We need a small servo pan-tilt platform that aims a laser module. We'd sell it to machine builders, who bolt it into alignment and inspection stations, indoors and dry. Count on 300 a year and about 120 euros to build, drives included. We'll also sell the drives on their own as standard-size servos, so they need the usual 20 x 40 mm case outline and 25-tooth, 6 mm output with an M3 screw. Tooling for them can be shared with that business.

The customer's plate leaves 150 x 135 mm for the foot, with M2.5 threads on 108 x 98 mm. Leads may loop out behind. Keep it under 155 mm high at any tilt, leads aside, and under 450 g. The laser is 12 mm across and 35 mm long, with its own 5 V lead. Some customers will fit a small camera board instead, with two holes 30.5 mm apart, or other gear up to 0.5 kg in the laser's place. I want 110° of pan to each side, 50° of tilt up and 85° down, and 250°/s unloaded at 12 V. Each axis should reach 25 kg·cm at stall on 12 V. The aim should come back to within 1°.

Customers have a supply that sits anywhere from 9.0 to 12.6 V and gives 4 A, and both axes may stall at once. With both working steadily it should take about 8 W. They talk to it over one three-wire bus with 2.0 mm pitch plugs, and want position read back. If their controller loses its place, panning must not wind up the leads. It needn't hold its aim with the power off.

The designer's answer:

**What the two axes must carry**

The tilt axis sets the load. I put the beam 53.8 mm above it, and the laser's front lies 9.5 mm ahead, so 0.5 kg acts at 54.6 mm at worst: 0.5 × 9.81 × 0.0546 = 0.27 N·m. The yoke, holder and laser add at most 0.03, which makes 0.30 N·m to hold. Pan lifts nothing. Bringing that payload to 250°/s in 0.1 s takes about 0.07 N·m, plus friction and some 0.2 N·m for the motor's own rotor, as felt through the gears. A continuous rating of 0.33 N·m covers both axes, while the short ramps of a loaded tilt, about 0.6 N·m, draw on the stall reserve. One servo design therefore serves twice. The stall case is 25 kg·cm, or 2.45 N·m, and it sizes the gears and brackets.

**Stacking two servos under 155 mm**

The pan servo stands inside a bent pedestal, shaft up, and turns a cradle. The tilt servo lies in the cradle and swings a U-shaped yoke. The stack is 10 mm of base, 43.3 of pedestal, 2.4 of thrust ring, 17.7 to the tilt axis, 41 to the yoke's top and 24.4 of holder: 138.8 mm. Carrying the pan servo in the head, shaft down, saves no height and makes its lead flex as well.

A one-legged arm is cheaper than a U. With the payload 25.7 mm to one side and the yoke level, though, a 2 × 20 mm leg twists by about 0.2°, a fifth of the aiming allowance. The second leg therefore rides on an idler disc on the servo's rear. The idler floats 0.5 mm inward and 0.3 mm outward, to follow the width to which the yoke is bent.

An acetal ring, 35 mm across, carries the cradle. Without it, the tipping load hangs on the pan servo's moulded bearing seat. Its cup also centres the servo's nose in the pedestal.

**2.45 N·m from a cheap motor in a 20 mm case**

The cost aim decides for a brushed iron-core motor over a coreless or brushless one. At 12 V and 13,900 rpm, with 0.6 V lost to the idle current, it gives 7.8 mN·m/A. Two stalled axes must share 4 A, so each board chops its motor current at 1.7 A, 3.4 A together. Less 0.1 A of idle current, that is 12.5 mN·m. With 69% efficiency, the ratio must be about 285:1.

Three stages need 6.6:1 each. An 11-tooth pinion then asks for a 73-tooth wheel, which at module 0.3 is 22.3 mm across and wider than the case. Four stages fit: 53/11 × 52/12 × 51/13 × 40/12 = 273:1. Stall torque is 0.0078 × 1.6 × 273 × 0.69 = 2.35 N·m, which is 4% short, and free speed 13,900 / 273 = 51 rpm, or 306°/s.

At stall the last mesh carries 2.45 / 0.008 = 306 N. That puts about 370 MPa in the roots of the third pinion, more than brass bears, so the two slow pinions are 42CrMo4 with a yield of 750. The fast pinions stay brass, the three wheels are 7075 and the output gear is phosphor bronze. With 25° teeth the mesh pushes the output aside with 338 N. The upper bearing takes 250 N of it and the lower one 88 N.

**Keeping the aim**

A magnet on the output gear's stem faces an encoder on the board, so position is read after the gears. Each tooth is thinned by 0.015 mm, which adds up to 0.3° at the output. Play on the gear pins should bring it to about 0.65°. Two dowels square the laser holder to the yoke.

**Leads that cannot wind up**

A tab bent up from the pedestal's front catches the cradle's side walls near the rear at 129° each way. A lug on the cradle catches the yoke's right leg at 60° up. Downward, the controller ends the swing at 97°, where the yoke is 1 mm over the tab.

Each servo has its own three-wire lead, so a 2 A plug carries about 1.7 A at most. The pan lead leaves through a window in the pedestal. The tilt and laser leads hang in 165 mm loops behind the head for pan, and the laser lead has another of 105 mm for tilt. Latching clips hold the leads on each link.

**What 300 a year pays for**

A mould for the base or holder never pays at 300, so both are printed in PETG. Pedestal, cradle and yoke are laser-cut and bent from 2 mm 5052, with inner radii of 2 mm. Their fits are reamed, and a mandrel for the yoke is the only bending tool of their own. The cradle's walls are bent 1° open, and the servo's screws draw them in. Thrust ring, horns, idler, washers and magnet carriers are turned.

The servo's tooling is shared with the servos sold singly. Gear cover, deck and rear cover are therefore moulded in PA6-GF30, with 0.6° of draft on the walls of the two covers. The middle case is milled from 6061, which spreads the motor's heat. The pinions of the three compound gears are hobbed right through, turned down at one end and pressed into broached wheels, since a hob cannot run out against a wheel. The output shaft is cut from drawn spline rod. Motors, bearings, pins, magnets, connectors, clips, screws and the laser are bought, and the boards are FR4.

**Assembly and getting back in**

Each servo is built up from its middle case: lower bearing, deck with motor, gears on two pins, upper bearing and cover, then magnet, board and rear cover. The pan servo is plugged in and screwed under the pedestal, and the pedestal goes on the base. Horn and cradle follow, then the tilt servo, and last the yoke with its holder and laser. The tilt servo covers the cradle's screws, so it must come out before the pan horn can be reached. I accept that for the low stack.

**Check against the brief**

- Foot: met, 130 × 120 mm, with slots for M2.5 on 108 × 98.
- Height: met. The holder's top sweeps 66 mm round the tilt axis, so the highest point is about 139.4 mm.
- Mass: 385 g by estimate, to be weighed.
- Payload: met on torque, 0.30 N·m against 0.33, if its centre lies no further out than the laser's front. Long holding is to be tested for heat.
- Travel: met, ±129° pan, 60° up and 97° down.
- Speed at 12 V: met, 306°/s.
- Stall torque at 12 V: missed, 2.35 N·m calculated against 2.45. The gears must be redrawn for at least 285:1, which still leaves 293°/s. The gear efficiency is assumed, so it is to be tested.
- Supply from 9.0 to 12.6 V: to be tested at both ends. Below about 10.5 V the 6.2 Ω winding limits the current, and 9 V gives some 2.0 N·m.
- Both axes stalled: met, 3.5 A of 4 with the boards. If something outside blocks the beam, though, the tilt drive pushes with 45 N there and tips the head with 3.2 N·m. What that does to pan bearing and thrust ring is to be tested.
- Steady power: met. At full rating each motor takes 0.33 / 1.47 + 0.1 = 0.32 A, or 7.8 W for two, and the boards add about 0.7 W. Pan works steadily against friction alone, so the real draw is lower.
- Aim within 1°: to be tested, with 0.65° expected.
- Bus, plugs and readback: met for pitch, wires and readback, but each servo needs a bus socket of its own. Whether customers have two is still to be asked.
- Pan winding up the leads: the tab prevents it, but a hit at full speed is to be tested. Tilt has no stop of its own downward, so a second lug must be added to the cradle for that end.
- Laser: met, with a 12.2 mm bore. It is only 6 mm long, so the beam is zeroed after clamping.
- Camera board: the studs are 30.5 mm apart, but screws for their 2.9 mm blind holes are still to be chosen and tested.
- Standard servo outline and output: met in size. The spline stands only 2.3 mm above the servo's nose, so a horn needs a 9 mm hub that reaches into it.
- Indoor, dry use: met. The bus sockets are open, so it suits nothing wetter.
- 300 a year at 120 euros: not costed. Parts and assembly must be priced before release. The brushed motors, printed parts, bent sheet and shared servo tooling serve it.

The gear flanks are not hardened, and their life under repeated stalls is to be tested. At stall the contact pressure in the last mesh is about 1,400 MPa, more than the bronze bears, so the output gear must be made of steel, like its pinion. There is no brake, so a loaded head may sink when power goes, as the brief allows.

design.py (build123d, millimetres) builds the pieces and their assembly, and ends with product, the parts list, where each made piece names the folder of its shop programs. Its other words: bodies: what moves as one, the first standing still; joins: how the copies of a body hold; joints: a tree, each at 0 in the pose drawn; stops: copies that meet at the end of a range; couples: gears, screws, belts and cables; cables: drawn only; order: each copy with the way it comes from, and how far; show: about six seconds of the product at work; yearly: how many are made in a year; spec: the ratings, loads, sizes and flows of such a product; drives: what moves each axis; tools: tool points with their payload. Part 1 of 2:

FILE: design.py
"""Two-axis pan-tilt platform: two 25 kg cm bus servos aim a laser module."""
import math
from collections import namedtuple

from build123d import *


# ---------------------------------------------------------------- servo, from its rear face along the output shaft
CASE_W, CASE_L, CASE_R = 20.0, 40.0, 0.6
SHAFT_SETBACK = 10.0
CASE_MID_Y = CASE_L / 2 - SHAFT_SETBACK
REAR_H, MIDDLE_H, DECK_H, COVER_H = 4.4, 17.8, 2.4, 15.4
DECK_Z = REAR_H + MIDDLE_H
COVER_Z = DECK_Z + DECK_H
CASE_H = COVER_Z + COVER_H
WALL, DRAFT = 1.4, 0.6
TIE_INSET, TIE_HOLE_D, TIE_POST = 2.2, 2.2, 4.2
TIES = [(sx * (CASE_W / 2 - TIE_INSET), CASE_MID_Y + sy * (CASE_L / 2 - TIE_INSET)) for sx in (-1, 1) for sy in (-1, 1)]
TIE_NOTCH, TIE_SEAT, TIE_LENGTH = 4.3, 1.5, 30.0
MOUNTS = [(-7.25, 20.0), (7.25, 20.0), (0.0, 26.5)]
PILOT_D, PILOT_DEPTH, TIE_PILOT_DEPTH, MOUNT_BOSS_D, MOUNT_BOSS_H = 1.7, 5.2, 8.0, 4.4, 4.5
PAD_D, PAD_H, PAD_LEAD_IN, REAR_CHAMFER = 5.0, 0.6, 35.0, 0.4  # sloped pads and the rear edge lead the servo in between the cradle's walls
NOSE_PADS, NOSE_PAD_D = [(-8.85, -8.85), (8.85, -8.85)], 1.8  # they bear on the pedestal, so that the mounting screws are not prised
NOSE_D, NOSE_H = 15.0, 1.5  # boss round the output, the servo's pilot
FLUTE_W, FLUTE_PITCH, FLUTE_FIRST, FLUTE_COUNT = 1.0, 3.1, 4.7, 4
FLUTE_DEPTH, FLUTE_RUN, FLUTE_END_R = 0.4, 3.5, 3.0
PORT_Y, PORT_W, PORT_H = 2.5, 10.0, 5.7

# Gear train, 53/11 x 52/12 x 51/13 x 40/12 = 273:1, greased. The two slow stages have 25 degree teeth and steel pinions: at stall their roots
# carry 370 MPa in steel (yield 750), 255 in the bronze output gear (380) and 220 in the aluminium wheel (500)
Gear = namedtuple("Gear", "module teeth shift angle")
PINIONS = (Gear(0.3, 11, 0.4, 20), Gear(0.3, 12, 0.4, 20), Gear(0.3, 13, 0.2, 25), Gear(0.4, 12, 0.2, 25))
WHEELS = tuple(Gear(small.module, teeth, -small.shift, small.angle) for small, teeth in zip(PINIONS, (53, 52, 51, 40)))
BACKLASH = 0.015  # off each tooth: 0.3 degrees at the output
CENTRES = [small.module * (small.teeth + large.teeth) / 2 for small, large in zip(PINIONS, WHEELS)]
MIDDLE_PIN_Y = CENTRES[3]
REAR_PIN_Y = MIDDLE_PIN_Y + CENTRES[2]
MOTOR_Y = MIDDLE_PIN_Y + CENTRES[0]
GEAR_Y = {1: MIDDLE_PIN_Y, 2: REAR_PIN_Y, 3: MIDDLE_PIN_Y}
GEAR_Z = {1: 23.6, 2: 27.0, 3: 28.65}
GEAR_LENGTH = {1: 4.95, 2: 4.25, 3: 8.1}
WHEEL_FACE = {1: 1.0, 2: 1.3, 3: 2.4}
WHEEL_HUB = {1: 2.0, 2: 1.3, 3: 2.4}
WHEEL_BORE = {1: 3.3, 2: 3.5, 3: 4.2}
STUB_D = {1: 4.0, 2: 4.2, 3: 5.2}
HUB_D, STUB_PRESS, END_PLAY, FLOAT, BREAK = 6.0, 0.02, 0.1, 0.1, 0.15
PIN_D, GEAR_BORE = 2.0, 2.03  # the pins are shut in between their seats; each bore closes a little under its wheel
MIDDLE_PIN_L, MIDDLE_PIN_Z, REAR_PIN_L, REAR_PIN_Z = 20.0, 19.2, 12.0, 25.4
PIN_BOSS_D, PIN_VENT_D = 4.4, 1.6

# Motor and the deck that carries it
MOTOR_D, MOTOR_L, MOTOR_BORE = 15.4, 17.0, 15.6
MOTOR_BOSS_D, MOTOR_BOSS_H, MOTOR_SHAFT_D, MOTOR_SCREW_X = 4.5, 0.6, 2.0, 5.0
MOTOR_TAB_X, MOTOR_TAB_Y, MOTOR_TAB_L = 3.0, -4.0, 1.5
MOTOR_PINION_Z, MOTOR_PINION_L, KNURL_PRESS = 23.0, 1.7, 0.03
DECK_FLOOR, DECK_SHAFT_HOLE, DECK_PIN_PLAY = 1.2, 5.6, 0.05
HOOD_BORE, HOOD_D, HOOD_ROOF_Z = 4.52, 6.6, 24.9  # the bore centres the motor by its boss, and so sets the first mesh

# Pegs that locate deck and rear cover in reamed holes of the middle case
DECK_PEGS, REAR_PEGS = [(-6.0, -3.0), (6.0, -3.0)], [(-7.9, 14.5), (7.9, 14.5)]
PEG_D, PEG_H, PEG_LEAD_IN, PEG_BOSS_D, PEG_HOLE_D, PEG_HOLE_DEPTH = 1.98, 1.5, 0.3, 2.8, 2.0, 2.0

# Output gear with its stem, its bearings (MR128 and MR83), the splined shaft and the encoder magnet
UPPER_BEARING, LOWER_BEARING = (8.0, 12.0, 3.5), (3.0, 8.0, 3.0)
UPPER_BEARING_Z, LOWER_BEARING_Z = 36.9, DECK_Z - LOWER_BEARING[2]
LIP_HOLE_D, BEARING_BOSS_D, ROOF_RIB_Z, ROOF_RIB_W, SEAT_HOLE_D = 10.4, 14.4, 37.1, 0.9, 6.8
CRUSH_RIBS, CRUSH_RIB_D, CRUSH, SEAT_PLAY = 8, 1.2, 0.1, 0.04  # grip of the moulded seat; the one in the middle case is N7, drawn at nominal size
BEARING_PRESS, HUB_GROWTH = 0.005, 0.01  # k5 seats on the output gear; the upper one is turned under size, and swells as the shaft is pressed in
OUTPUT_GEAR_Z, OUTPUT_GEAR_FACE, COLLAR_D = 31.3, 5.4, 9.2
STEM_Z, STEM_D, NECK_Z, NECK_D = 15.6, 4.0, 26.0, 4.6
SPLINE_TEETH, SPLINE_D, SPLINE_ROOT_D, SPLINE_LAND = 25, 6.0, 5.2, 0.15  # standard 25T servo spline
SPLINE_SLIDE, SPLINE_PRESS, SPLINE_PILOT_D = 0.01, -0.02, 5.1  # the horn is a push fit once it is anodised
SHAFT_Z, SHAFT_L, SHAFT_BORE = 35.5, 8.3, 3.2  # it stands on the floor of the gear's socket, and ends 0.4 under the horn's washer
CHIP_ROOM_D, CHIP_ROOM_H, GEAR_THREAD_DEPTH, GEAR_DRILL_DEPTH = 6.3, 0.9, 5.4, 6.3
MAGNET_D, MAGNET_H, MAGNET_Z = 4.0, 2.0, 12.6
CARRIER_D, CARRIER_H, CARRIER_VENT_D, GLUE_GAP = 6.4, 5.0, 1.5, 0.05  # its web stops on the stem's end, and surplus glue leaves by the vent

# Board and its room
ROOM_HALF_W, ROOM_FRONT, ROOM_REAR, ROOM_CORNER, ROOM_R = 8.5, -8.5, 12.2, 4.2, 2.2
LEDGE, CHAMBER_R, CHAMBER_TOP_Z, CHAMBER_REAR, WAY_W = 0.6, 2.7, 18.2, 7.6, 7.2
BOARD_Z, BOARD_T, BOARD_PLAY = 9.7, 1.0, 0.1
BOARD_SCREWS, CLEAR_M16, BOARD_THREAD_DEPTH, BOARD_DRILL_DEPTH = [(-6.1, 9.8), (6.1, 9.8)], 1.8, 3.8, 4.6
SOCKET_W, SOCKET_L, SOCKET_H, SOCKET_X, PIN_PITCH = 7.9, 7.6, 4.8, 8.9, 2.0  # JST S3B-PH-K-S
LEG_SETBACK, LEG_W, LEG_L, LEG_HOLE_D = 6.25, 0.5, 2.0, 0.75  # its legs are cropped 1 mm over the board
PLUG_W, PLUG_H, PLUG_NOSE, PLUG_GRIP, PLUG_FRICTION = 6.8, 3.8, 5.0, 1.8, 0.04  # JST PHR-3
MOTOR_SOCKET_AT, MOTOR_SOCKET_L, MOTOR_SOCKET_W, MOTOR_SOCKET_H = (-0.8, 9.6), 4.3, 4.2, 1.4  # JST BM02B-ACHSS
MOTOR_PLUG_L, MOTOR_PLUG_W, MOTOR_PLUG_H, MOTOR_PLUG_KEY, MOTOR_PITCH = 3.7, 2.8, 1.2, 0.3, 1.2  # JST ACHR-02V-S

# ---------------------------------------------------------------- discs
DISC_D, DISC_T, RING_D, RING_COUNT = 20.0, 3.0, 16.0, 8
HORN_Z, HORN_FACE_Z = UPPER_BEARING_Z + UPPER_BEARING[2], 45.0
HORN_H = HORN_FACE_Z - HORN_Z
HORN_NOSE_D = 9.0  # the centre screw clamps it on the upper bearing's inner ring
RECESS_D, RECESS_DEPTH, DISC_CHAMFER, RIM_CHAMFER = 10.5, 0.8, 0.3, 0.5
WASHER_D, WASHER_HOLE_D = 10.46, 3.2  # the pilot between a horn and its bracket
IDLER_FACE = HORN_FACE_Z - CASE_H - PAD_H
IDLER_BORE, IDLER_BOSS_D, IDLER_COLLAR_D, IDLER_PILOT_D = 6.0, 5.8, 9.0, 2.5
IDLER_RECESS_D = 10.8  # idler and right leg turn round their washer
IDLER_FLOAT_IN, IDLER_FLOAT_OUT = 0.5, 0.3  # the idler gives way as the yoke slides on, and follows the width that it is bent to

# ---------------------------------------------------------------- frame
SHEET = 2.0
BEND_R = 2.0  # inner radius of one thickness
CLEAR_M2, CLEAR_M25 = 2.2, 2.8
WASHER_T = RECESS_DEPTH + SHEET

BASE_W, BASE_D, BASE_H, BASE_R, BASE_Y = 130.0, 120.0, 10.0, 10.0, -3.0
PLATE_T, SKID_W, SKID_BLEND, TOP_CHAMFER, FOOT_CHAMFER = 5.0, 26.0, 2.5, 2.0, 0.5
SLOT_INSET, SLOT_STEP, SLOT_L, SLOT_W = 11.0, 10.0, 5.5, 3.0
FOOT_SCREW_X, FOOT_SCREW_PITCH, FOOT_SCREW_Y = 41.0, 32.0, -1.5
FOOT_SCREWS = [(sx * FOOT_SCREW_X, FOOT_SCREW_Y + sy * FOOT_SCREW_PITCH / 2) for sx in (-1, 1) for sy in (-1, 1)]
INSERT_D, INSERT_L, INSERT_HOLE_DEPTH, INSERT_BOSS_D, INSERT_BOSS_H = 4.0, 4.0, 6.0, 10.0, 8.0
BOSS_HOLE_D = 12.0  # room for the pan servo's idler boss

PED_H, PED_D, PED_TOP_W, PED_FOOT_W, PED_LEAN, FLANGE_R = 43.3, 71.0, 44.0, 103.0, 10.0, 4.0
WINDOW_L, WINDOW_H, WINDOW_Z, WINDOW_R = 18.0, 10.0, 10.7, 2.0
FLANGE_SLOT_W, FLANGE_SLOT_L, CROSS_SLOT_L = 3.4, 12.0, 14.0
TAB_W, TAB_H, TAB_R, TAB_RELIEF_W, TAB_RELIEF_L = 11.5, 6.0, 1.0, 2.8, 5.5
THRUST_D = 35.0
# The thrust ring carries the cradle, and is faced to suit the gap of each head. Its cup is pressed into the pedestal and centres the servo's nose
THRUST_BORE, CUP_HOLE_D, CUP_PRESS, CUP_DEPTH, CUP_FLOOR = 20.3, 23.0, 0.08, 2.4, 1.5

CRADLE_GAP = CASE_H + PAD_H
CRADLE_W = CRADLE_GAP + 2 * SHEET
CRADLE_FRONT, CRADLE_REAR, CRADLE_STEP_Y, CRADLE_LOW_H, CRADLE_H = -7.4, 31.0, 11.0, 6.6, 28.0
CRADLE_STEP_R, CRADLE_CORNER_R = 6.0, 1.5
CRADLE_FLARE = 1.0  # degrees that each wall stands open until the servo's screws draw it in
TILT_RISE = 17.7
LUG_Y, LUG_LOW, LUG_H, LUG_RELIEF_W, LUG_RELIEF_L = 32.0, 14.3, 10.0, 1.6, 2.0
LUG_REACH = 5.3  # the shortest flange that lies across the die

YOKE_GAP = HORN_FACE_Z + IDLER_FACE
YOKE_D, YOKE_RISE = 20.0, 41.0
TIE_SLOTS, TIE_SLOT_L, TIE_SLOT_W = [(-5.0, 26.5), (6.0, 15.8)], 5.5, 3.0
HOLDER_SCREWS = [(-5.25, -4.3), (5.25, -4.3)]
DOWELS, DOWEL_D, DOWEL_L = [(-17.0, 6.0), (17.0, 6.0)], 2.0, 6.0  # they square the beam to the tilt axis
DOWEL_TIGHT_D, DOWEL_SLIP_D, DOWEL_HOLE_DEPTH = 1.98, 2.05, 4.5  # pressed into the yoke, loose in the holder

HOLDER_W, HOLDER_H, HOLDER_R, HOLDER_EDGE_R = 45.0, 24.4, 7.0, 1.2
HOLDER_FRONT, HOLDER_WALL_Y, HOLDER_WALL, HOLDER_FOOT_T, HOLDER_FOOT_R, HOLDER_ROOT_R = -8.5, 3.0, 6.0, 2.0, 1.5, 0.8
BEAM_H, LASER_D, LASER_BORE, SET_SCREW_PILOT, SET_SCREW_L = 12.8, 12.0, 12.2, 2.55, 5.0  # standard 12 mm laser module
BORE_H = BEAM_H + (LASER_BORE - LASER_D) / 2  # the set screw presses the barrel onto the bottom of the bore
STUD_X, STUD_Z, STUD_D, STUD_HOLE_D, STUD_L = 15.25, 11.7, 4.6, 2.9, 4.8
RIB_W, RIB_UP, RIB_DOWN = 1.8, 8.3, 3.0
LASER_FRONT, FOCUS_L, FOCUS_GAP, FOCUS_BORE, FOCUS_RIBS = -9.5, 4.0, 1.0, 7.0, 36
BARREL_L = 30.0

WIRE_D, WIRE_PITCH, MOTOR_WIRE_D = 1.2, 1.3, 0.7
CLIP_W, CLIP_L, CLIP_T, CLIP_GAP, CLIP_HINGE = 10.0, 8.0, 1.0, 1.0, 0.5  # latched shut, each clip squeezes its wires by 0.2

# ---------------------------------------------------------------- heights and axes
PED_TOP_Z = BASE_H + PED_H
PAN_SERVO_Z = PED_TOP_Z - SHEET - PAD_H - CASE_H
CRADLE_Z = PAN_SERVO_Z + HORN_FACE_Z
THRUST_T = CRADLE_Z - PED_TOP_Z
TILT_Z = CRADLE_Z + TILT_RISE
HOLDER_Z = TILT_Z + YOKE_RISE
BEAM_Z = HOLDER_Z + BEAM_H
PAN_RANGE, TILT_RANGE = [-129, 129], [-60, 97]  # pan ends at the tab; tilt ends upward at the lug, and downward by the controller, 1 mm over the tab

UP = (Align.CENTER, Align.CENTER, Align.MIN)
DOWN = (Align.CENTER, Align.CENTER, Align.MAX)


# ================================================================ shared sketches
def level(z):
    return Plane.XY.offset(z)


def polar(radius, angle):
    return radius * math.cos(angle), radius * math.sin(angle)


def ring_points():
    return [polar(RING_D / 2, math.tau * k / RING_COUNT) for k in range(RING_COUNT)]


def rounded_polygon(corners):
    """A face through (x, y) or (x, y, corner radius)."""
    with BuildSketch(mode=Mode.PRIVATE) as sketch:
        with BuildLine():
            Polyline([c[:2] for c in corners], close=True)
        make_face()
        for x, y, radius in (c for c in corners if len(c) == 3):
            fillet(sketch.vertices().sort_by_distance((x, y, 0))[0], radius)
    face = sketch.sketch.face()
    return face if face.normal_at().Z > 0 else -face


def mirrored(half):
    """The corners of an outline that is symmetric about x = 0, from those of its right half."""
    return half + [(-c[0], *c[1:]) for c in reversed(half)]


def tip_diameter(gear):
    return gear.module * (gear.teeth + 2 + 2 * gear.shift)


def base_radius(gear):
    return gear.module * gear.teeth / 2 * math.cos(math.radians(gear.angle))


def half_tooth(gear, radius):
    """Half the angle that an involute tooth takes up at that radius."""
    alpha, roll = math.radians(gear.angle), math.acos(min(base_radius(gear) / radius, 1))
    at_pitch = (math.pi / 2 + 2 * gear.shift * math.tan(alpha) - BACKLASH / gear.module) / gear.teeth
    return at_pitch + math.tan(alpha) - alpha - math.tan(roll) + roll


def gear_outline(gear):
    """Spur teeth, the first on +x."""
    tip = tip_diameter(gear) / 2
    root = tip - 2.25 * gear.module
    foot = max(base_radius(gear), root)
    step, half, edges = math.tau / gear.teeth, half_tooth(gear, foot), []
    for k in range(gear.teeth):
        a = k * step
        rise, fall = ([polar(r, a + side * half_tooth(gear, r)) for r in (foot, (foot + tip) / 2, tip)] for side in (-1, 1))
        land = [rise[2], polar(tip, a), fall[2]]
        gap = [polar(root, a + turn) for turn in (half, step / 2, step - half)]
        edges += [Edge.make_three_point_arc(*arc) for arc in (rise, land, fall[::-1], gap)]
        if foot > root:
            edges += [Edge.make_line(polar(root, a - half), rise[0]), Edge.make_line(fall[0], gap[0])]
    return Face(Wire(edges))


def stub_socket(n):
    """Corners of the hole in wheel n, which grips the shortened teeth of its pinion by their flanks and tips."""
    gear, inner, outer = PINIONS[n], (WHEEL_BORE[n] - END_PLAY) / 2, (STUB_D[n] - STUB_PRESS) / 2
    flank = [(r, half_tooth(gear, r) - STUB_PRESS / 2 / r) for r in (inner, (inner + outer) / 2, outer)]
    return [polar(r, math.tau * k / gear.teeth + side * half) for k in range(gear.teeth) for side in (-1, 1) for r, half in flank[::-side]]


def spline(play=0.0):
    """Corners of the 25T spline, or of a socket that is larger across by the play."""
    step, root, tip = math.tau / SPLINE_TEETH, (SPLINE_ROOT_D + play) / 2, (SPLINE_D + play) / 2
    foot, land = (step - SPLINE_LAND / root) / 2, SPLINE_LAND / tip / 2
    return [polar(r, k * step + a) for k in range(SPLINE_TEETH) for r, a in ((root, -foot), (tip, -land), (tip, land), (root, foot))]


def turned(profile, mode=Mode.ADD):
    """Revolves (radius, z) corners about z."""
    revolve(Plane.XZ * rounded_polygon(profile), Axis.Z, mode=mode)


def ring_profile(bore, outside, height, edge):
    a, b = bore / 2, outside / 2
    return [(a + edge, 0), (b - edge, 0), (b, edge), (b, height - edge), (b - edge, height), (a + edge, height), (a, height - edge), (a, edge)]


def round_feature(points, diameter, z, height, taper=0.0, mode=Mode.ADD):
    """Bosses or holes from z, upward or (negative height) downward; they narrow by the taper, in degrees."""
    start, end = diameter / 2, diameter / 2 - abs(height) * math.tan(math.radians(taper))
    with Locations(*[Plane((*point, z), (1, 0, 0), (0, 0, math.copysign(1, height))) for point in points]):
        if taper:
            Cone(start, end, abs(height), align=UP, mode=mode)
        else:
            Cylinder(start, abs(height), align=UP, mode=mode)


def pegs(points, z, way):
    """Locating pegs with a lead-in, upward (1) or downward (-1) from z."""
    round_feature(points, PEG_D, z, way * (PEG_H - PEG_LEAD_IN))
    round_feature(points, PEG_D, z + way * (PEG_H - PEG_LEAD_IN), way * PEG_LEAD_IN, taper=30)


def drafted(outline, height, mode=Mode.ADD):
    """An extrusion, upward or downward, that narrows by the moulding draft."""
    prism = Solid.extrude(outline, (0, 0, height))
    sides = [face for face in prism.faces() if abs(face.normal_at().Z) < 0.5]
    add(prism.draft(sides, Plane(outline.center(), z_dir=(0, 0, math.copysign(1, height))), DRAFT), mode=mode)


def case_outline(inset=0.0):
    half, front, rear = CASE_W / 2 - inset, inset - SHAFT_SETBACK, CASE_L - SHAFT_SETBACK - inset
    return rounded_polygon(mirrored([(half, front, CASE_R), (half, rear, CASE_R)]))


def case_hollow(corner=TIE_POST):
    """Inside of the plastic case parts: one wall in, with a post in each corner."""
    half, front, rear = CASE_W / 2, -SHAFT_SETBACK, CASE_L - SHAFT_SETBACK
    side, post = half - WALL, half - corner
    return rounded_polygon(mirrored([
        (post, front + WALL, 0.6), (post, front + corner, corner / 2 - 0.1), (side, front + corner, 0.6),
        (side, rear - corner, 0.6), (post, rear - corner, corner / 2 - 0.1), (post, rear - WALL, 0.6)]))


def board_room(inset=0.0, radius=ROOM_R, end=ROOM_REAR):
    """The pocket for the board, or an outline that far inside it."""
    side, front, rear = ROOM_HALF_W - inset, ROOM_FRONT + inset, end - inset
    corner = ROOM_CORNER - inset * (2 - math.sqrt(2))
    return rounded_polygon(mirrored([(side - corner, front, radius), (side, front + corner, radius), (side, rear, radius)]))


def chamber():
    """The room over the board; it ends at the two lands that the board is screwed to."""
    return board_room(LEDGE, CHAMBER_R, CHAMBER_REAR + LEDGE)


def motor_way():
    return rounded_polygon(mirrored([(WAY_W / 2, 0), (WAY_W / 2, MOTOR_Y)]))


def socket_legs(side):
    return [(side * (SOCKET_X - LEG_SETBACK), PORT_Y + k * PIN_PITCH) for k in (-1, 0, 1)]


def flute_paths():
    """Centre lines of the round-ended flutes, one outside each corner of the case."""
    reach, paths = FLUTE_END_R - FLUTE_DEPTH, []
    for sx, sy in ((1, 1), (1, -1), (-1, -1), (-1, 1)):
        x, y = sx * CASE_W / 2, CASE_MID_Y + sy * CASE_L / 2
        corners = [(x - sx * FLUTE_RUN, y + sy * reach), (x + sx * reach, y + sy * reach), (x + sx * reach, y - sy * FLUTE_RUN)]
        with BuildLine() as path:
            FilletPolyline(corners[::sx * sy], radius=reach + CASE_R)
        paths.append(path.wire())
    return paths


def flute_heights():
    return [FLUTE_FIRST + k * FLUTE_PITCH for k in range(FLUTE_COUNT)]


# ================================================================ frame
def make_base():
    under = BASE_H - PLATE_T
    with BuildPart() as base:
        # skids and plate, oversize, then trimmed to the outline
        with BuildSketch():
            with GridLocations(BASE_W, 0, 2, 1):
                RectangleRounded(2 * SKID_W, BASE_D + 0.2, BASE_R)
        extrude(amount=under)
        with Locations((0, 0, under)):
            Box(2 * BASE_W, 2 * BASE_D, PLATE_T, align=UP)
        fillet([e for wire in base.faces().filter_by_position(Axis.Z, under, under)[0].inner_wires() for e in wire.edges()], SKID_BLEND)
        chamfer(base.edges().group_by(Axis.Z)[0], FOOT_CHAMFER)
        with BuildPart(mode=Mode.INTERSECT) as outline:
            with BuildSketch():
                RectangleRounded(BASE_W, BASE_D, BASE_R)
            extrude(amount=BASE_H)
            chamfer(outline.edges().group_by(Axis.Z)[-1], TOP_CHAMFER)
            chamfer(outline.edges().group_by(Axis.Z)[0], FOOT_CHAMFER)
        with BuildSketch():
            for sx in (-1, 1):
                for sy in (-1, 1):
                    x, y = sx * (BASE_W / 2 - SLOT_INSET), sy * (BASE_D / 2 - SLOT_INSET)
                    with Locations((x, y), (x, y - sy * SLOT_STEP)):
                        SlotOverall(SLOT_L, SLOT_W, rotation=90)
                    with Locations((x - sx * SLOT_STEP, y)):
                        SlotOverall(SLOT_L, SLOT_W)
        extrude(amount=BASE_H, mode=Mode.SUBTRACT)
        inserts = [(x, y - BASE_Y) for x, y in FOOT_SCREWS]
        round_feature(inserts, INSERT_BOSS_D, BASE_H - INSERT_BOSS_H, INSERT_BOSS_H)
        round_feature(inserts, INSERT_D, BASE_H, -INSERT_HOLE_DEPTH, mode=Mode.SUBTRACT)
        round_feature([(0, -BASE_Y)], BOSS_HOLE_D, under, PLATE_T, mode=Mode.SUBTRACT)
    return base.part


def pedestal_wall_x(z):
    """Outer face of the right wall at that height over the base."""
    return PED_TOP_W / 2 + (PED_H - z) * math.tan(math.radians(PED_LEAN))


def make_pedestal():
    lean, outer_r, front = math.radians(PED_LEAN), BEND_R + SHEET, -PED_D / 2
    across = SHEET / math.cos(lean)
    outside = [(PED_FOOT_W / 2, 0), (PED_FOOT_W / 2, SHEET), (pedestal_wall_x(SHEET), SHEET, BEND_R), (PED_TOP_W / 2, PED_H, outer_r)]
    inside = [(pedestal_wall_x(PED_H - SHEET) - across, PED_H - SHEET, BEND_R), (pedestal_wall_x(0) - across, 0, outer_r)]
    section = mirrored(outside) + [(-x, z, r) for x, z, r in reversed(inside)] + inside
    under = PED_H - SHEET
    with BuildPart() as pedestal:
        extrude(Plane.XZ * rounded_polygon(section), PED_D / 2, both=True)
        fillet([e for e in pedestal.edges().filter_by(Axis.Z) if abs(e.center().X) > PED_FOOT_W / 2 - 0.1], FLANGE_R)
        # cable windows
        for side in (-1, 1):
            with BuildSketch(Plane((side * pedestal_wall_x(WINDOW_Z), 0, WINDOW_Z), (0, 1, 0), (side * math.cos(lean), 0, math.sin(lean)))):
                RectangleRounded(WINDOW_L, WINDOW_H, WINDOW_R)
            extrude(amount=-SHEET, mode=Mode.SUBTRACT)
        # slots in the flanges
        with BuildSketch():
            with GridLocations(2 * FOOT_SCREW_X, FOOT_SCREW_PITCH, 2, 2):
                SlotOverall(FLANGE_SLOT_L, FLANGE_SLOT_W, rotation=90)
            with GridLocations(2 * FOOT_SCREW_X, 0, 2, 1):
                SlotOverall(CROSS_SLOT_L, FLANGE_SLOT_W)
        extrude(amount=SHEET, mode=Mode.SUBTRACT)
        # seat of the thrust ring, servo screws and the reliefs of the stop tab
        with BuildSketch(level(under)):
            Circle(CUP_HOLE_D / 2)
            with Locations(*MOUNTS):
                Circle(CLEAR_M2 / 2)
            with Locations((0, front)):
                Rectangle(TAB_W + TAB_RELIEF_W, 2 * outer_r)
                with GridLocations(TAB_W + TAB_RELIEF_W, 0, 2, 1):
                    SlotOverall(2 * TAB_RELIEF_L, TAB_RELIEF_W, rotation=90)
        extrude(amount=SHEET, mode=Mode.SUBTRACT)
        # pan stop tab
        root, top = front + outer_r + 0.5, PED_H + TAB_H
        tab = [(root, under), (root, PED_H), (front + SHEET, PED_H, BEND_R), (front + SHEET, top), (front, top), (front, under, outer_r)]
        extrude(Plane.YZ * rounded_polygon(tab), TAB_W / 2, both=True)
        fillet(pedestal.edges().filter_by(Axis.Y).group_by(Axis.Z)[-1], TAB_R)
    return pedestal.part


def cradle_wall_corners():
    """Side wall above the floor's underside, as (y, z), from its front foot round to its rear foot."""
    return [(CRADLE_FRONT, 0), (CRADLE_FRONT, CRADLE_LOW_H, 0.5), (CRADLE_STEP_Y, CRADLE_LOW_H, CRADLE_STEP_R),
            (CRADLE_STEP_Y, CRADLE_H, CRADLE_CORNER_R), (CRADLE_REAR, CRADLE_H, CRADLE_CORNER_R), (CRADLE_REAR, 0)]


def make_cradle():
    inner, outer, outer_r = CRADLE_GAP / 2, CRADLE_W / 2, BEND_R + SHEET
    section = mirrored([(outer, 0, outer_r), (outer, CRADLE_H), (inner, CRADLE_H), (inner, SHEET, BEND_R)])
    lug_root, lug_mid = LUG_Y - BEND_R, LUG_LOW + LUG_H / 2
    with BuildPart() as cradle:
        extrude(Plane.XZ * rounded_polygon(section), CRADLE_REAR, both=True)
        extrude(Plane.YZ * rounded_polygon(cradle_wall_corners()), outer, both=True, mode=Mode.INTERSECT)
        # round nose of the floor
        with BuildSketch():
            Circle(outer)
            Rectangle(2 * (outer - outer_r), CRADLE_W, mode=Mode.INTERSECT)
        extrude(amount=SHEET)
        round_feature([(0, 0)], RECESS_D, 0, SHEET, mode=Mode.SUBTRACT)
        round_feature(ring_points(), CLEAR_M2, 0, SHEET, mode=Mode.SUBTRACT)
        # servo screws
        with BuildSketch(Plane.YZ):
            with Locations(*[(y, TILT_RISE + x) for x, y in MOUNTS]):
                Circle(CLEAR_M2 / 2)
        extrude(amount=outer, both=True, mode=Mode.SUBTRACT)
        # tilt stop lug on the right wall, between two reliefs
        with BuildSketch(Plane.YZ.offset(inner)):
            with Locations((CRADLE_REAR, lug_mid)):
                Rectangle(2 * (CRADLE_REAR - lug_root), LUG_H + LUG_RELIEF_W)
                with GridLocations(0, LUG_H + LUG_RELIEF_W, 1, 2):
                    SlotOverall(2 * LUG_RELIEF_L, LUG_RELIEF_W)
        extrude(amount=SHEET, mode=Mode.SUBTRACT)
        tip = outer + LUG_REACH
        lug = [(inner, lug_root - 0.5), (outer, lug_root - 0.5), (outer, LUG_Y, BEND_R), (tip, LUG_Y), (tip, LUG_Y + SHEET), (inner, LUG_Y + SHEET, outer_r)]
        extrude(level(LUG_LOW) * rounded_polygon(lug), LUG_H)
        fillet(cradle.edges().filter_by(Axis.Y).group_by(Axis.X)[-1], TAB_R)
    return cradle.part


def make_yoke():
    inner, outer, end = YOKE_GAP / 2, YOKE_GAP / 2 + SHEET, -YOKE_D / 2
    section = mirrored([(outer, YOKE_RISE, BEND_R + SHEET), (outer, end), (inner, end), (inner, YOKE_RISE - SHEET, BEND_R)])
    with BuildPart() as yoke:
        extrude(Plane.XZ * rounded_polygon(section), YOKE_D / 2, both=True)
        with BuildSketch(Plane.YZ):
            Circle(YOKE_D / 2)
            Rectangle(YOKE_D, YOKE_RISE, align=(Align.CENTER, Align.MIN))
            Circle(RECESS_D / 2, mode=Mode.SUBTRACT)
            with Locations(*ring_points()):
                Circle(CLEAR_M2 / 2, mode=Mode.SUBTRACT)
            with Locations(*TIE_SLOTS):
                SlotOverall(TIE_SLOT_L, TIE_SLOT_W, rotation=90, mode=Mode.SUBTRACT)
        extrude(amount=outer, both=True, mode=Mode.INTERSECT)
        with BuildSketch(Plane.YZ):
            Circle(IDLER_RECESS_D / 2)
        extrude(amount=outer, mode=Mode.SUBTRACT)
        round_feature(HOLDER_SCREWS, CLEAR_M25, YOKE_RISE, -SHEET, mode=Mode.SUBTRACT)
        round_feature(DOWELS, DOWEL_TIGHT_D, YOKE_RISE, -SHEET, mode=Mode.SUBTRACT)
    return yoke.part


def make_laser_holder():
    half, back = HOLDER_W / 2, HOLDER_WALL_Y + HOLDER_WALL
    face = Plane.XZ.offset(-HOLDER_WALL_Y)
    with BuildPart() as holder:
        extrude(face * rounded_polygon(mirrored([(half, 0), (half, HOLDER_H, HOLDER_R)])), -HOLDER_WALL)
        fillet([e for e in holder.edges() if e.center().Z > 1 and abs(e.center().Y - HOLDER_WALL_Y - HOLDER_WALL / 2) > 1], HOLDER_EDGE_R)
        extrude(rounded_polygon(mirrored([(half, HOLDER_FRONT, HOLDER_FOOT_R), (half, back, HOLDER_EDGE_R)])), HOLDER_FOOT_T)
        # blend between foot and wall
        y, z, run = HOLDER_WALL_Y, HOLDER_FOOT_T, 2 * HOLDER_ROOT_R
        root = [(y, z, HOLDER_ROOT_R), (y, z + run), (y + run, z + run), (y + run, z - HOLDER_ROOT_R), (y - run, z - HOLDER_ROOT_R), (y - run, z)]
        extrude(Plane.YZ * rounded_polygon(root), half - HOLDER_EDGE_R, both=True)
        # ribbed studs for a camera board
        with BuildSketch(face):
            with Locations((-STUD_X, STUD_Z), (STUD_X, STUD_Z)):
                Circle(STUD_D / 2)
                with Locations((0, (RIB_UP - RIB_DOWN) / 2)):
                    SlotOverall(RIB_UP + RIB_DOWN, RIB_W, rotation=90)
                Circle(STUD_HOLE_D / 2, mode=Mode.SUBTRACT)
        extrude(amount=STUD_L)
        # laser bore with its lead-in, set screw, foot screws and dowels
        with Locations(face * Pos(0, BORE_H)):
            CounterSinkHole(LASER_BORE / 2, LASER_BORE / 2 + DISC_CHAMFER, depth=HOLDER_WALL, counter_sink_angle=90)
        round_feature([(0, back - HOLDER_WALL / 2)], SET_SCREW_PILOT, HOLDER_H, BEAM_H - HOLDER_H, mode=Mode.SUBTRACT)
        round_feature(HOLDER_SCREWS, CLEAR_M25, 0, HOLDER_FOOT_T, mode=Mode.SUBTRACT)
        round_feature(DOWELS, DOWEL_SLIP_D, 0, DOWEL_HOLE_DEPTH, mode=Mode.SUBTRACT)
    return holder.part


def thrust_cup():
    """(radius, z) of the thrust ring's outside, from the end of its cup to the edge of its flange."""
    cup, rim, c = (CUP_HOLE_D + CUP_PRESS) / 2, THRUST_D / 2, DISC_CHAMFER
    return [(cup - c, -CUP_DEPTH), (cup, c - CUP_DEPTH), (cup, 0), (rim - c, 0), (rim, c)]


def thrust_hollow():
    """(radius, z) of its inside, from the running face down to the bore for the servo's nose."""
    bore, c = THRUST_BORE / 2, DISC_CHAMFER
    return [(bore + c, THRUST_T), (bore, THRUST_T - c), (bore, CUP_FLOOR - CUP_DEPTH), (NOSE_D / 2, CUP_FLOOR - CUP_DEPTH)]


def make_thrust_ring():
    rim, nose, c = THRUST_D / 2, NOSE_D / 2, DISC_CHAMFER
    with BuildPart() as ring:
        turned([*thrust_cup(), (rim, THRUST_T - c), (rim - c, THRUST_T), *thrust_hollow(), (nose, c - CUP_DEPTH), (nose + c, -CUP_DEPTH)])
    return ring.part


def disc_rim(top):
    r, c = DISC_D / 2, RIM_CHAMFER
    return [(r - c, top - DISC_T), (r, top - DISC_T + c), (r, top - c), (r - c, top)]


def disc_recess(top, diameter, depth, bore):
    r, c = diameter / 2, DISC_CHAMFER
    return [(r + c, top), (r, top - c), (r, top - depth), (bore / 2, top - depth)]


def spline_lead_in():
    mouth = SPLINE_D / 2 + END_PLAY
    return [(SPLINE_PILOT_D / 2, mouth - SPLINE_PILOT_D / 2), (mouth, 0)]


def horn_nose():
    return [(HORN_NOSE_D / 2, 0), (HORN_NOSE_D / 2, HORN_H - DISC_T)]


def make_horn():
    with BuildPart() as horn:
        turned([*spline_lead_in(), *horn_nose(), *disc_rim(HORN_H), *disc_recess(HORN_H, RECESS_D, RECESS_DEPTH, SPLINE_PILOT_D)])
        extrude(rounded_polygon(spline(SPLINE_SLIDE)), HORN_H, mode=Mode.SUBTRACT)
        round_feature(ring_points(), 2.0, HORN_H, -DISC_T, mode=Mode.SUBTRACT)
    return horn.part


def make_idler_disc():
    bore, c = IDLER_BORE / 2, DISC_CHAMFER
    with BuildPart() as disc:
        turned([(bore, c), (bore + c, 0), *disc_rim(DISC_T), *disc_recess(DISC_T, IDLER_RECESS_D, RECESS_DEPTH + IDLER_FLOAT_OUT, IDLER_BORE)])
        round_feature(ring_points(), 2.0, 0, DISC_T, mode=Mode.SUBTRACT)
    return disc.part


def make_centre_washer():
    with BuildPart() as washer:
        turned(ring_profile(WASHER_HOLE_D, WASHER_D, WASHER_T, 0.2))
    return washer.part


# ================================================================ servo case
def make_middle_case():
    ledge = BOARD_Z + BOARD_T - REAR_H
    with BuildPart() as case:
        extrude(case_outline(), MIDDLE_H)
        extrude(board_room(), ledge, mode=Mode.SUBTRACT)
        extrude(chamber(), CHAMBER_TOP_Z - REAR_H, mode=Mode.SUBTRACT)
        round_feature([(0, MOTOR_Y)], MOTOR_BORE, 0, MIDDLE_H, mode=Mode.SUBTRACT)
        # way to the motor, and the notches of the two sockets
        extrude(motor_way(), CHAMBER_TOP_Z - REAR_H, mode=Mode.SUBTRACT)
        with Locations((0, PORT_Y)):
            Box(CASE_W, PORT_W, PORT_H, align=UP, mode=Mode.SUBTRACT)
        # lower bearing seat, middle pin, pegs, board screws and tie screws
        with Locations((0, 0, MIDDLE_H)):
            CounterSinkHole(LOWER_BEARING[1] / 2, LOWER_BEARING[1] / 2 + 0.2, depth=LOWER_BEARING[2], counter_sink_angle=90)
        round_feature([(0, 0)], SEAT_HOLE_D, 0, MIDDLE_H, mode=Mode.SUBTRACT)
        round_feature([(0, MIDDLE_PIN_Y)], PIN_D, MIDDLE_H, MIDDLE_PIN_Z - DECK_Z, mode=Mode.SUBTRACT)
        round_feature([(0, MIDDLE_PIN_Y)], PIN_VENT_D, MIDDLE_H, CHAMBER_TOP_Z - DECK_Z, mode=Mode.SUBTRACT)
        round_feature(DECK_PEGS, PEG_HOLE_D, MIDDLE_H, -PEG_HOLE_DEPTH, mode=Mode.SUBTRACT)
        round_feature(REAR_PEGS, PEG_HOLE_D, 0, PEG_HOLE_DEPTH, mode=Mode.SUBTRACT)
        round_feature(BOARD_SCREWS, 1.6, ledge, BOARD_THREAD_DEPTH, mode=Mode.SUBTRACT)
        round_feature(BOARD_SCREWS, 1.25, ledge, BOARD_DRILL_DEPTH, mode=Mode.SUBTRACT)
        round_feature(TIES, TIE_HOLE_D, 0, MIDDLE_H, mode=Mode.SUBTRACT)
        # four flutes round each corner
        for path in flute_paths():
            flute = Face(path.offset_2d(FLUTE_END_R))
            for z in flute_heights():
                extrude(level(z - FLUTE_W / 2) * flute, FLUTE_W, dir=(0, 0, 1), mode=Mode.SUBTRACT)
    return case.part


def make_gear_deck():
    """Plate between middle case and gear cover: it carries the motor, and the rear pin on a hood over the motor pinion."""
    roof, top = HOOD_ROOF_Z - DECK_Z, GEAR_Z[2] - FLOAT - DECK_Z
    motor = [(0, MOTOR_Y)]
    with BuildPart() as deck:
        extrude(case_outline(), DECK_H)
        extrude(level(DECK_H) * case_hollow(), DECK_FLOOR - DECK_H, mode=Mode.SUBTRACT)
        round_feature([(0, MIDDLE_PIN_Y)], PIN_BOSS_D, DECK_FLOOR, GEAR_Z[1] - FLOAT - DECK_Z - DECK_FLOOR)
        pegs(DECK_PEGS, 0, -1)
        # hood, open toward the first wheel, with the seat of the rear pin on its roof
        with BuildPart() as hood:
            round_feature(motor, HOOD_D, DECK_FLOOR, top - DECK_FLOOR, taper=DRAFT)
            with Locations(*motor):
                Box(2 * HOOD_D, HOOD_D, top, align=(Align.CENTER, Align.MAX, Align.MIN), mode=Mode.SUBTRACT)
        round_feature(motor, HOOD_BORE, 0, roof, mode=Mode.SUBTRACT)
        round_feature(motor, PIN_BOSS_D, roof, top - roof)
        round_feature([(0, REAR_PIN_Y)], PIN_D, top, REAR_PIN_Z - DECK_Z - top, mode=Mode.SUBTRACT)
        round_feature([(0, MIDDLE_PIN_Y)], PIN_D + DECK_PIN_PLAY, 0, DECK_H, mode=Mode.SUBTRACT)
        round_feature([(0, 0)], DECK_SHAFT_HOLE, 0, DECK_H, mode=Mode.SUBTRACT)
        round_feature([(-MOTOR_SCREW_X, MOTOR_Y), (MOTOR_SCREW_X, MOTOR_Y)], CLEAR_M16, 0, DECK_H, mode=Mode.SUBTRACT)
        round_feature(TIES, TIE_HOLE_D, 0, DECK_H, mode=Mode.SUBTRACT)
    return deck.part


def make_gear_cover():
    ceiling, ribs, lip = COVER_H - WALL, ROOF_RIB_Z - COVER_Z, HORN_Z + FLOAT - COVER_Z
    with BuildPart() as cover:
        drafted(case_outline(), COVER_H)
        drafted(case_hollow(), ceiling, Mode.SUBTRACT)
        # ribs that brace the gear pins against the walls and the bearing
        with BuildSketch(level(ribs)):
            with Locations((0, MIDDLE_PIN_Y), (0, REAR_PIN_Y)):
                Rectangle(CASE_W - WALL, ROOF_RIB_W)
            Rectangle(ROOF_RIB_W, REAR_PIN_Y, align=(Align.CENTER, Align.MIN))
        extrude(amount=ceiling - ribs)
        # nose, and in it the upper bearing's seat with its crush ribs
        round_feature([(0, 0)], NOSE_D, COVER_H, NOSE_H)
        chamfer(cover.edges().group_by(Axis.Z)[-1], DISC_CHAMFER)
        round_feature([(0, 0)], BEARING_BOSS_D, ribs, ceiling - ribs, taper=-DRAFT)
        with Locations(Plane((0, 0, ribs), z_dir=(0, 0, -1))):
            CounterSinkHole((UPPER_BEARING[1] + SEAT_PLAY) / 2, UPPER_BEARING[1] / 2 + DISC_CHAMFER, depth=lip - ribs, counter_sink_angle=90)
        crush_ribs = [polar((UPPER_BEARING[1] - CRUSH + CRUSH_RIB_D) / 2, math.tau * k / CRUSH_RIBS) for k in range(CRUSH_RIBS)]
        round_feature(crush_ribs, CRUSH_RIB_D, lip, ribs + 2 * DISC_CHAMFER - lip)
        round_feature([(0, 0)], LIP_HOLE_D, ribs, COVER_H + NOSE_H - ribs, mode=Mode.SUBTRACT)
        # seats of the gear pins
        for n, pin_top in ((3, MIDDLE_PIN_Z + MIDDLE_PIN_L), (2, REAR_PIN_Z + REAR_PIN_L)):
            low = GEAR_Z[n] + GEAR_LENGTH[n] + FLOAT - COVER_Z
            round_feature([(0, GEAR_Y[n])], PIN_BOSS_D, low, ceiling - low, taper=-DRAFT)
            with Locations(Plane((0, GEAR_Y[n], low), z_dir=(0, 0, -1))):
                CounterSinkHole(PIN_D / 2, PIN_D / 2 + DISC_CHAMFER, depth=pin_top + END_PLAY - COVER_Z - low, counter_sink_angle=90)
        # mounting bosses with their pads, and the pilots of the tie screws
        round_feature(MOUNTS, MOUNT_BOSS_D, ceiling - MOUNT_BOSS_H, MOUNT_BOSS_H, taper=-DRAFT)
        round_feature([(0, MOUNTS[2][1] + 1)], MOUNT_BOSS_D - 1, ceiling - MOUNT_BOSS_H, MOUNT_BOSS_H, taper=-DRAFT)
        round_feature(MOUNTS, PAD_D, COVER_H, PAD_H, taper=PAD_LEAD_IN)
        round_feature(NOSE_PADS, NOSE_PAD_D, COVER_H, PAD_H)
        round_feature(MOUNTS, PILOT_D, COVER_H + PAD_H, -PILOT_DEPTH, mode=Mode.SUBTRACT)
        round_feature(TIES, PILOT_D + END_PLAY, 0, TIE_PILOT_DEPTH, taper=DRAFT, mode=Mode.SUBTRACT)
    return cover.part


def make_rear_cover():
    collar, boss = IDLER_FACE - DISC_T - IDLER_FLOAT_IN, IDLER_FACE - RECESS_DEPTH
    with BuildPart() as cover:
        drafted(level(REAR_H) * case_outline(), -REAR_H)
        chamfer(cover.edges().group_by(Axis.Z)[0], REAR_CHAMFER)
        drafted(level(REAR_H) * case_hollow(TIE_NOTCH + 0.9), WALL - REAR_H, Mode.SUBTRACT)
        # corner notches for the heads of the tie screws
        with BuildSketch():
            with Locations((0, CASE_MID_Y)), GridLocations(CASE_W, CASE_L, 2, 2):
                RectangleRounded(2 * TIE_NOTCH, 2 * TIE_NOTCH, 2.0)
        extrude(amount=TIE_SEAT, mode=Mode.SUBTRACT)
        # idler boss
        round_feature([(0, 0)], IDLER_COLLAR_D, 0, -collar)
        with Locations((0, 0, -boss)):
            Cylinder(IDLER_BOSS_D / 2, boss, align=UP)
        chamfer(cover.edges().group_by(Axis.Z)[0], DISC_CHAMFER)
        round_feature([(0, 0)], IDLER_BOSS_D, WALL, REAR_H - WALL, taper=DRAFT)
        # mounting bosses, and the pegs that put the idler boss in line with the output
        round_feature(MOUNTS, MOUNT_BOSS_D, WALL, REAR_H - WALL, taper=DRAFT)
        round_feature([(0, MOUNTS[2][1] + 1)], MOUNT_BOSS_D - 1, WALL, REAR_H - WALL, taper=DRAFT)
        round_feature(REAR_PEGS, PEG_BOSS_D, WALL, REAR_H - WALL, taper=DRAFT)
        pegs(REAR_PEGS, REAR_H, 1)
        round_feature([(0, 0)], IDLER_PILOT_D, -boss, boss + REAR_H, mode=Mode.SUBTRACT)
        round_feature(MOUNTS, PILOT_D, 0, REAR_H, mode=Mode.SUBTRACT)
        round_feature(TIES, TIE_HOLE_D, 0, REAR_H, mode=Mode.SUBTRACT)
    return cover.part


# ================================================================ servo drive
def make_motor_pinion():
    with BuildPart() as pinion:
        extrude(gear_outline(PINIONS[0]), MOTOR_PINION_L)
        round_feature([(0, 0)], MOTOR_SHAFT_D, 0, MOTOR_PINION_L, mode=Mode.SUBTRACT)
    return pinion.part

def wheel(n):
    """The wheel of compound gear n, broached for its pinion."""
    with BuildPart() as gear:
        extrude(gear_outline(WHEELS[n - 1]), WHEEL_FACE[n])
        Cylinder(HUB_D / 2, WHEEL_HUB[n], align=UP)
        with Locations((0, 0, WHEEL_HUB[n])):
            CounterSinkHole(WHEEL_BORE[n] / 2, STUB_D[n] / 2 + END_PLAY, depth=WHEEL_HUB[n], counter_sink_angle=90)
        extrude(rounded_polygon(stub_socket(n)), WHEEL_HUB[n], mode=Mode.SUBTRACT)
    return gear.part


def pinion_stub(n):
    """(radius, z) of the end of pinion n, where its teeth are turned down to go into the wheel."""
    return [(STUB_D[n] / 2 - BREAK, 0), (STUB_D[n] / 2, BREAK), (STUB_D[n] / 2, WHEEL_HUB[n])]


def pinion(n):
    with BuildPart() as gear:
        extrude(gear_outline(PINIONS[n]), GEAR_LENGTH[n])
        turned([*pinion_stub(n), (HUB_D, WHEEL_HUB[n]), (HUB_D, 0)], Mode.SUBTRACT)
        round_feature([(0, 0)], GEAR_BORE, 0, GEAR_LENGTH[n], mode=Mode.SUBTRACT)
    return gear.part


def make_first_wheel():
    return wheel(1)


def make_second_wheel():
    return wheel(2)


def make_third_wheel():
    return wheel(3)


def make_first_pinion():
    return pinion(1)


def make_second_pinion():
    return pinion(2)


def make_third_pinion():
    return pinion(3)


def output_hub():
    """(radius, z) of the output gear's hub, the seat of the upper bearing, from its end down to the gear."""
    seat, collar, end = (UPPER_BEARING[0] + BEARING_PRESS - HUB_GROWTH) / 2, UPPER_BEARING_Z - OUTPUT_GEAR_Z, HORN_Z - OUTPUT_GEAR_Z
    return [(seat - DISC_CHAMFER, end), (seat, end - DISC_CHAMFER), (seat, collar), (COLLAR_D / 2, collar), (COLLAR_D / 2, OUTPUT_GEAR_FACE)]


def output_stem():
    """(radius, z) of the output gear's stem, from the magnet end past the lower bearing up to the gear."""
    seat, stem, neck = (LOWER_BEARING[0] + BEARING_PRESS) / 2, STEM_D / 2, NECK_D / 2
    end, shoulder, step = (z - OUTPUT_GEAR_Z for z in (STEM_Z, DECK_Z, NECK_Z))
    return [(seat - DISC_CHAMFER, end), (seat, end + DISC_CHAMFER), (seat, shoulder), (stem, shoulder), (stem, step), (neck, step + neck - stem), (neck, 0)]


def make_output_gear():
    """The horn screw goes through the splined shaft into the gear, and clamps horn and upper bearing on its collar."""
    end, floor = HORN_Z - OUTPUT_GEAR_Z, SHAFT_Z - OUTPUT_GEAR_Z
    with BuildPart() as gear:
        extrude(gear_outline(WHEELS[3]), OUTPUT_GEAR_FACE)
        turned([(0, OUTPUT_GEAR_FACE), (0, end), *output_hub()])
        turned([(0, 0), (0, STEM_Z - OUTPUT_GEAR_Z), *output_stem()])
        # blind socket for the shaft, with room for the broach's chips, and the thread under it
        turned([(0, end), (0, end - 1), *[(r, end - z) for r, z in spline_lead_in()]], Mode.SUBTRACT)
        extrude(level(floor) * rounded_polygon(spline(SPLINE_PRESS)), end - floor, mode=Mode.SUBTRACT)
        round_feature([(0, 0)], CHIP_ROOM_D, floor, CHIP_ROOM_H, mode=Mode.SUBTRACT)
        round_feature([(0, 0)], 3.0, floor, -GEAR_THREAD_DEPTH, mode=Mode.SUBTRACT)
        round_feature([(0, 0)], 2.5, floor, -GEAR_DRILL_DEPTH, mode=Mode.SUBTRACT)
    return gear.part


def shaft_tip():
    """(radius, distance from the end) of the lead-in at each end of the shaft."""
    tip = SPLINE_D / 2 + END_PLAY
    return [(tip - 0.5, 0), (tip, 0.5)]


def make_output_shaft():
    # cut from drawn spline rod and pressed into its gear, since 25 teeth on 6 mm are finer than any hob
    with BuildPart() as shaft:
        extrude(rounded_polygon(spline()), SHAFT_L)
        turned([(SHAFT_BORE / 2, 0), *shaft_tip(), *[(r, SHAFT_L - z) for r, z in shaft_tip()[::-1]], (SHAFT_BORE / 2, SHAFT_L)], Mode.INTERSECT)
    return shaft.part


def make_magnet_carrier():
    with BuildPart() as carrier:
        Cylinder(CARRIER_D / 2, CARRIER_H, align=UP)
        chamfer(carrier.edges().group_by(Axis.Z)[0], 0.2)
        round_feature([(0, 0)], MAGNET_D + GLUE_GAP, 0, MAGNET_H, mode=Mode.SUBTRACT)
        round_feature([(0, 0)], CARRIER_VENT_D, 0, CARRIER_H, mode=Mode.SUBTRACT)
        with Locations((0, 0, CARRIER_H)):
            CounterSinkHole((LOWER_BEARING[0] + GLUE_GAP) / 2, LOWER_BEARING[0] / 2 + DISC_CHAMFER, depth=MAGNET_Z + CARRIER_H - STEM_Z, counter_sink_angle=90)
    return carrier.part


def make_servo_board():
    with BuildPart() as board:
        extrude(board_room(BOARD_PLAY), BOARD_T)
        round_feature(BOARD_SCREWS, CLEAR_M16, 0, BOARD_T, mode=Mode.SUBTRACT)
        round_feature(socket_legs(1) + socket_legs(-1), LEG_HOLE_D, 0, BOARD_T, mode=Mode.SUBTRACT)
    return board.part


# ================================================================ bought parts
def motor_armature(play):
    """Armature and shaft; the shaft's end is knurled for the pinion."""
    shaft, knurl, start = MOTOR_SHAFT_D / 2 + play / 10, (MOTOR_SHAFT_D + KNURL_PRESS) / 2, MOTOR_PINION_Z - DECK_Z
    return [(0, -MOTOR_L - play), (shaft, -MOTOR_L - play), (shaft, -15.5 - play), (2 + play, -15.5 - play), (2 + play, -13 - play), (5.2 + play, -13 - play),
            (5.2 + play, -3 + play), (shaft, -3 + play), (shaft, start), (knurl, start), (knurl, start + MOTOR_PINION_L), (0, start + MOTOR_PINION_L)]


def make_motor_stator():
    with BuildPart() as can:
        Cylinder(MOTOR_D / 2, MOTOR_L, align=DOWN)
        fillet(can.edges().filter_by(GeomType.CIRCLE), 0.5)
        Cylinder(MOTOR_BOSS_D / 2, MOTOR_BOSS_H, align=UP)
        round_feature([(0, 0)], MOTOR_BOSS_D, -MOTOR_L, -1.0)
        with Locations((-MOTOR_TAB_X, MOTOR_TAB_Y, -MOTOR_L), (MOTOR_TAB_X, MOTOR_TAB_Y, -MOTOR_L)):
            Box(1.5, 0.3, MOTOR_TAB_L, align=DOWN)
        turned(motor_armature(0.3), Mode.SUBTRACT)
        round_feature([(-MOTOR_SCREW_X, 0), (MOTOR_SCREW_X, 0)], 1.6, 0, -2.4, mode=Mode.SUBTRACT)
    return can.part


def make_motor_rotor():
    with BuildPart() as rotor:
        turned(motor_armature(0))
    return rotor.part


def bearing_ring(bore, outside, width):
    with BuildPart() as ring:
        turned(ring_profile(bore, outside, width, 0.1))
    return ring.part


def bearing_inner(size):
    return bearing_ring(size[0], size[0] + 1.2, size[2])


def bearing_outer(size):
    """Outer ring with its shields."""
    bore, outside, width = size
    shield, land = bore / 2 + 0.65, outside / 2 - 0.6
    with BuildPart() as ring:
        turned([(shield, 0.2), (land, 0.2), (land, 0), (outside / 2, 0), (outside / 2, width), (land, width), (land, width - 0.2), (shield, width - 0.2)])
    return ring.part


def rod(diameter, length):
    with BuildPart() as part:
        Cylinder(diameter / 2, length, align=UP)
        chamfer(part.edges().filter_by(GeomType.CIRCLE), 0.2)
    return part.part


def pan_screw(d, length, head_d, head_h, flange_d=0.0):
    """Cross-recessed pan head, with a pressed-on flange if one is given."""
    flange = [(flange_d / 2, 0), (flange_d / 2, 0.7, 0.3), (head_d / 2, 0.7)] if flange_d else [(head_d / 2, 0)]
    with BuildPart() as screw:
        turned([(0, -length), (0.38 * d, -length), (d / 2, 0.12 * d - length), (d / 2, 0), *flange, (head_d / 2, head_h, 0.55 * head_h), (0, head_h)])
        for turn in (0, 90):
            recess = [(-0.3 * head_d, head_h), (-0.1 * head_d, 0.25 * head_h), (0.1 * head_d, 0.25 * head_h), (0.3 * head_d, head_h)]
            extrude(Rot(0, 0, turn) * (Plane.XZ * rounded_polygon(recess)), 0.13 * d, both=True, mode=Mode.SUBTRACT)
    return screw.part


def make_idler_screw():
    with BuildPart() as screw:
        turned([(0, -10), (1.2, -10), (1.5, -9.6), (1.5, 0), (3, 0), (3, 0.8, 0.2), (0, 0.8)])
        with BuildSketch(level(0.8)):
            RegularPolygon(1.0, 6, major_radius=False)
        extrude(amount=-2.0, mode=Mode.SUBTRACT)
    return screw.part


def make_set_screw():
    with BuildPart() as screw:
        turned([(0, -SET_SCREW_L), (1.15, -SET_SCREW_L), (1.5, 0.35 - SET_SCREW_L), (1.5, 0), (0, 0)])
        with BuildSketch():
            RegularPolygon(0.75, 6, major_radius=False)
        extrude(amount=-2.0, mode=Mode.SUBTRACT)
    return screw.part


def make_lock_nut():
    with BuildPart() as nut:
        with BuildSketch():
            RegularPolygon(2.5, 6, major_radius=False)
        extrude(amount=2.0)
        turned([(0, 2.0), (2.4, 2.0), (2.4, 3.5, 0.6), (0, 3.5)])
        round_feature([(0, 0)], 2.5, 0, 3.5, mode=Mode.SUBTRACT)
    return nut.part


def make_insert():
    with BuildPart() as insert:
        Cylinder(INSERT_D / 2, INSERT_L, align=DOWN)
        Cylinder(1.5, INSERT_L, align=DOWN, mode=Mode.SUBTRACT)
    return insert.part


def make_bus_socket():
    """Mouth at x = 0, toward +x; it hangs under the board."""
    with BuildPart() as socket:
        Box(SOCKET_L, SOCKET_W, SOCKET_H, align=(Align.MAX, Align.CENTER, Align.MAX))
        with Locations((0, 0, -SOCKET_H / 2)):
            Box(PLUG_NOSE, PLUG_W, PLUG_H, align=(Align.MAX, Align.CENTER, Align.CENTER), mode=Mode.SUBTRACT)
            with Locations((0, 0, -PLUG_H / 2)):
                Box(PLUG_NOSE - 1, 3.0, SOCKET_H - PLUG_H, align=(Align.MAX, Align.CENTER, Align.MAX), mode=Mode.SUBTRACT)
            with Locations((-PLUG_NOSE, 0)), GridLocations(0, PIN_PITCH, 1, 3):
                Box(3.5, 0.5, 0.5, align=(Align.MIN, Align.CENTER, Align.CENTER))
        with Locations((-LEG_SETBACK, 0)), GridLocations(0, PIN_PITCH, 1, 3):
            Box(LEG_W, LEG_W, LEG_L, align=UP)
    return socket.part


def plug(ways):
    """Housing with its polarising key; the nose points to -x."""
    width = PLUG_W + PLUG_FRICTION - (3 - ways) * PIN_PITCH
    with BuildPart() as housing:
        Box(PLUG_NOSE, width, PLUG_H, align=(Align.MAX, Align.CENTER, Align.CENTER))
        Box(PLUG_GRIP, width + 1, PLUG_H + 0.7, align=(Align.MIN, Align.CENTER, Align.CENTER))
        with Locations((0, 0, -PLUG_H / 2)):
            Box(PLUG_NOSE - 1.2, 2.6, 0.35, align=(Align.MAX, Align.CENTER, Align.MAX))
        with Locations((-PLUG_NOSE, 0)), GridLocations(0, PIN_PITCH, 1, ways):
            Box(4.0, 0.5, 0.5, align=(Align.MIN, Align.CENTER, Align.CENTER), mode=Mode.SUBTRACT)
    return housing.part


def motor_plug_shape(grip, mode=Mode.ADD):
    """The motor's plug with its key on one side; the wires leave toward +x."""
    with Locations((MOTOR_SOCKET_L / 2, 0, -MOTOR_SOCKET_H)):
        Box(MOTOR_PLUG_L, MOTOR_PLUG_W + grip, MOTOR_PLUG_H, align=(Align.MAX, Align.CENTER, Align.MIN), mode=mode)
    with Locations((0, MOTOR_PLUG_W / 2, -MOTOR_SOCKET_H)):
        Box(1.0, 2 * MOTOR_PLUG_KEY, MOTOR_PLUG_H, align=UP, mode=mode)


def make_motor_socket():
    """It hangs under the board, and its plug is pressed in from below."""
    with BuildPart() as socket:
        Box(MOTOR_SOCKET_L, MOTOR_SOCKET_W, MOTOR_SOCKET_H, align=DOWN)
        motor_plug_shape(0, Mode.SUBTRACT)
    return socket.part


def make_motor_plug():
    with BuildPart() as housing:
        motor_plug_shape(PLUG_FRICTION)
    return housing.part


def make_cable_clip():
    """Stuck down by its foot; the leads run along y under the lid, which is hinged at -x and latched at +x."""
    half, top = CLIP_W / 2, 2 * CLIP_T + CLIP_GAP
    latch = half - CLIP_T
    with BuildPart() as clip:
        extrude(Plane.XZ * rounded_polygon([(-half, 0), (latch, 0), (latch, top), (-half, top, CLIP_T)]), CLIP_L / 2, both=True)
        with Locations((CLIP_HINGE - half, 0, CLIP_T)):
            Box(CLIP_W, CLIP_L, CLIP_GAP, align=(Align.MIN, Align.CENTER, Align.MIN), mode=Mode.SUBTRACT)
        extrude(Plane.XZ * rounded_polygon([(latch, 0), (half, 0), (half, top), (latch, top + CLIP_HINGE), (latch - CLIP_HINGE, top), (latch, top)]), CLIP_L / 4, both=True)
    return clip.part
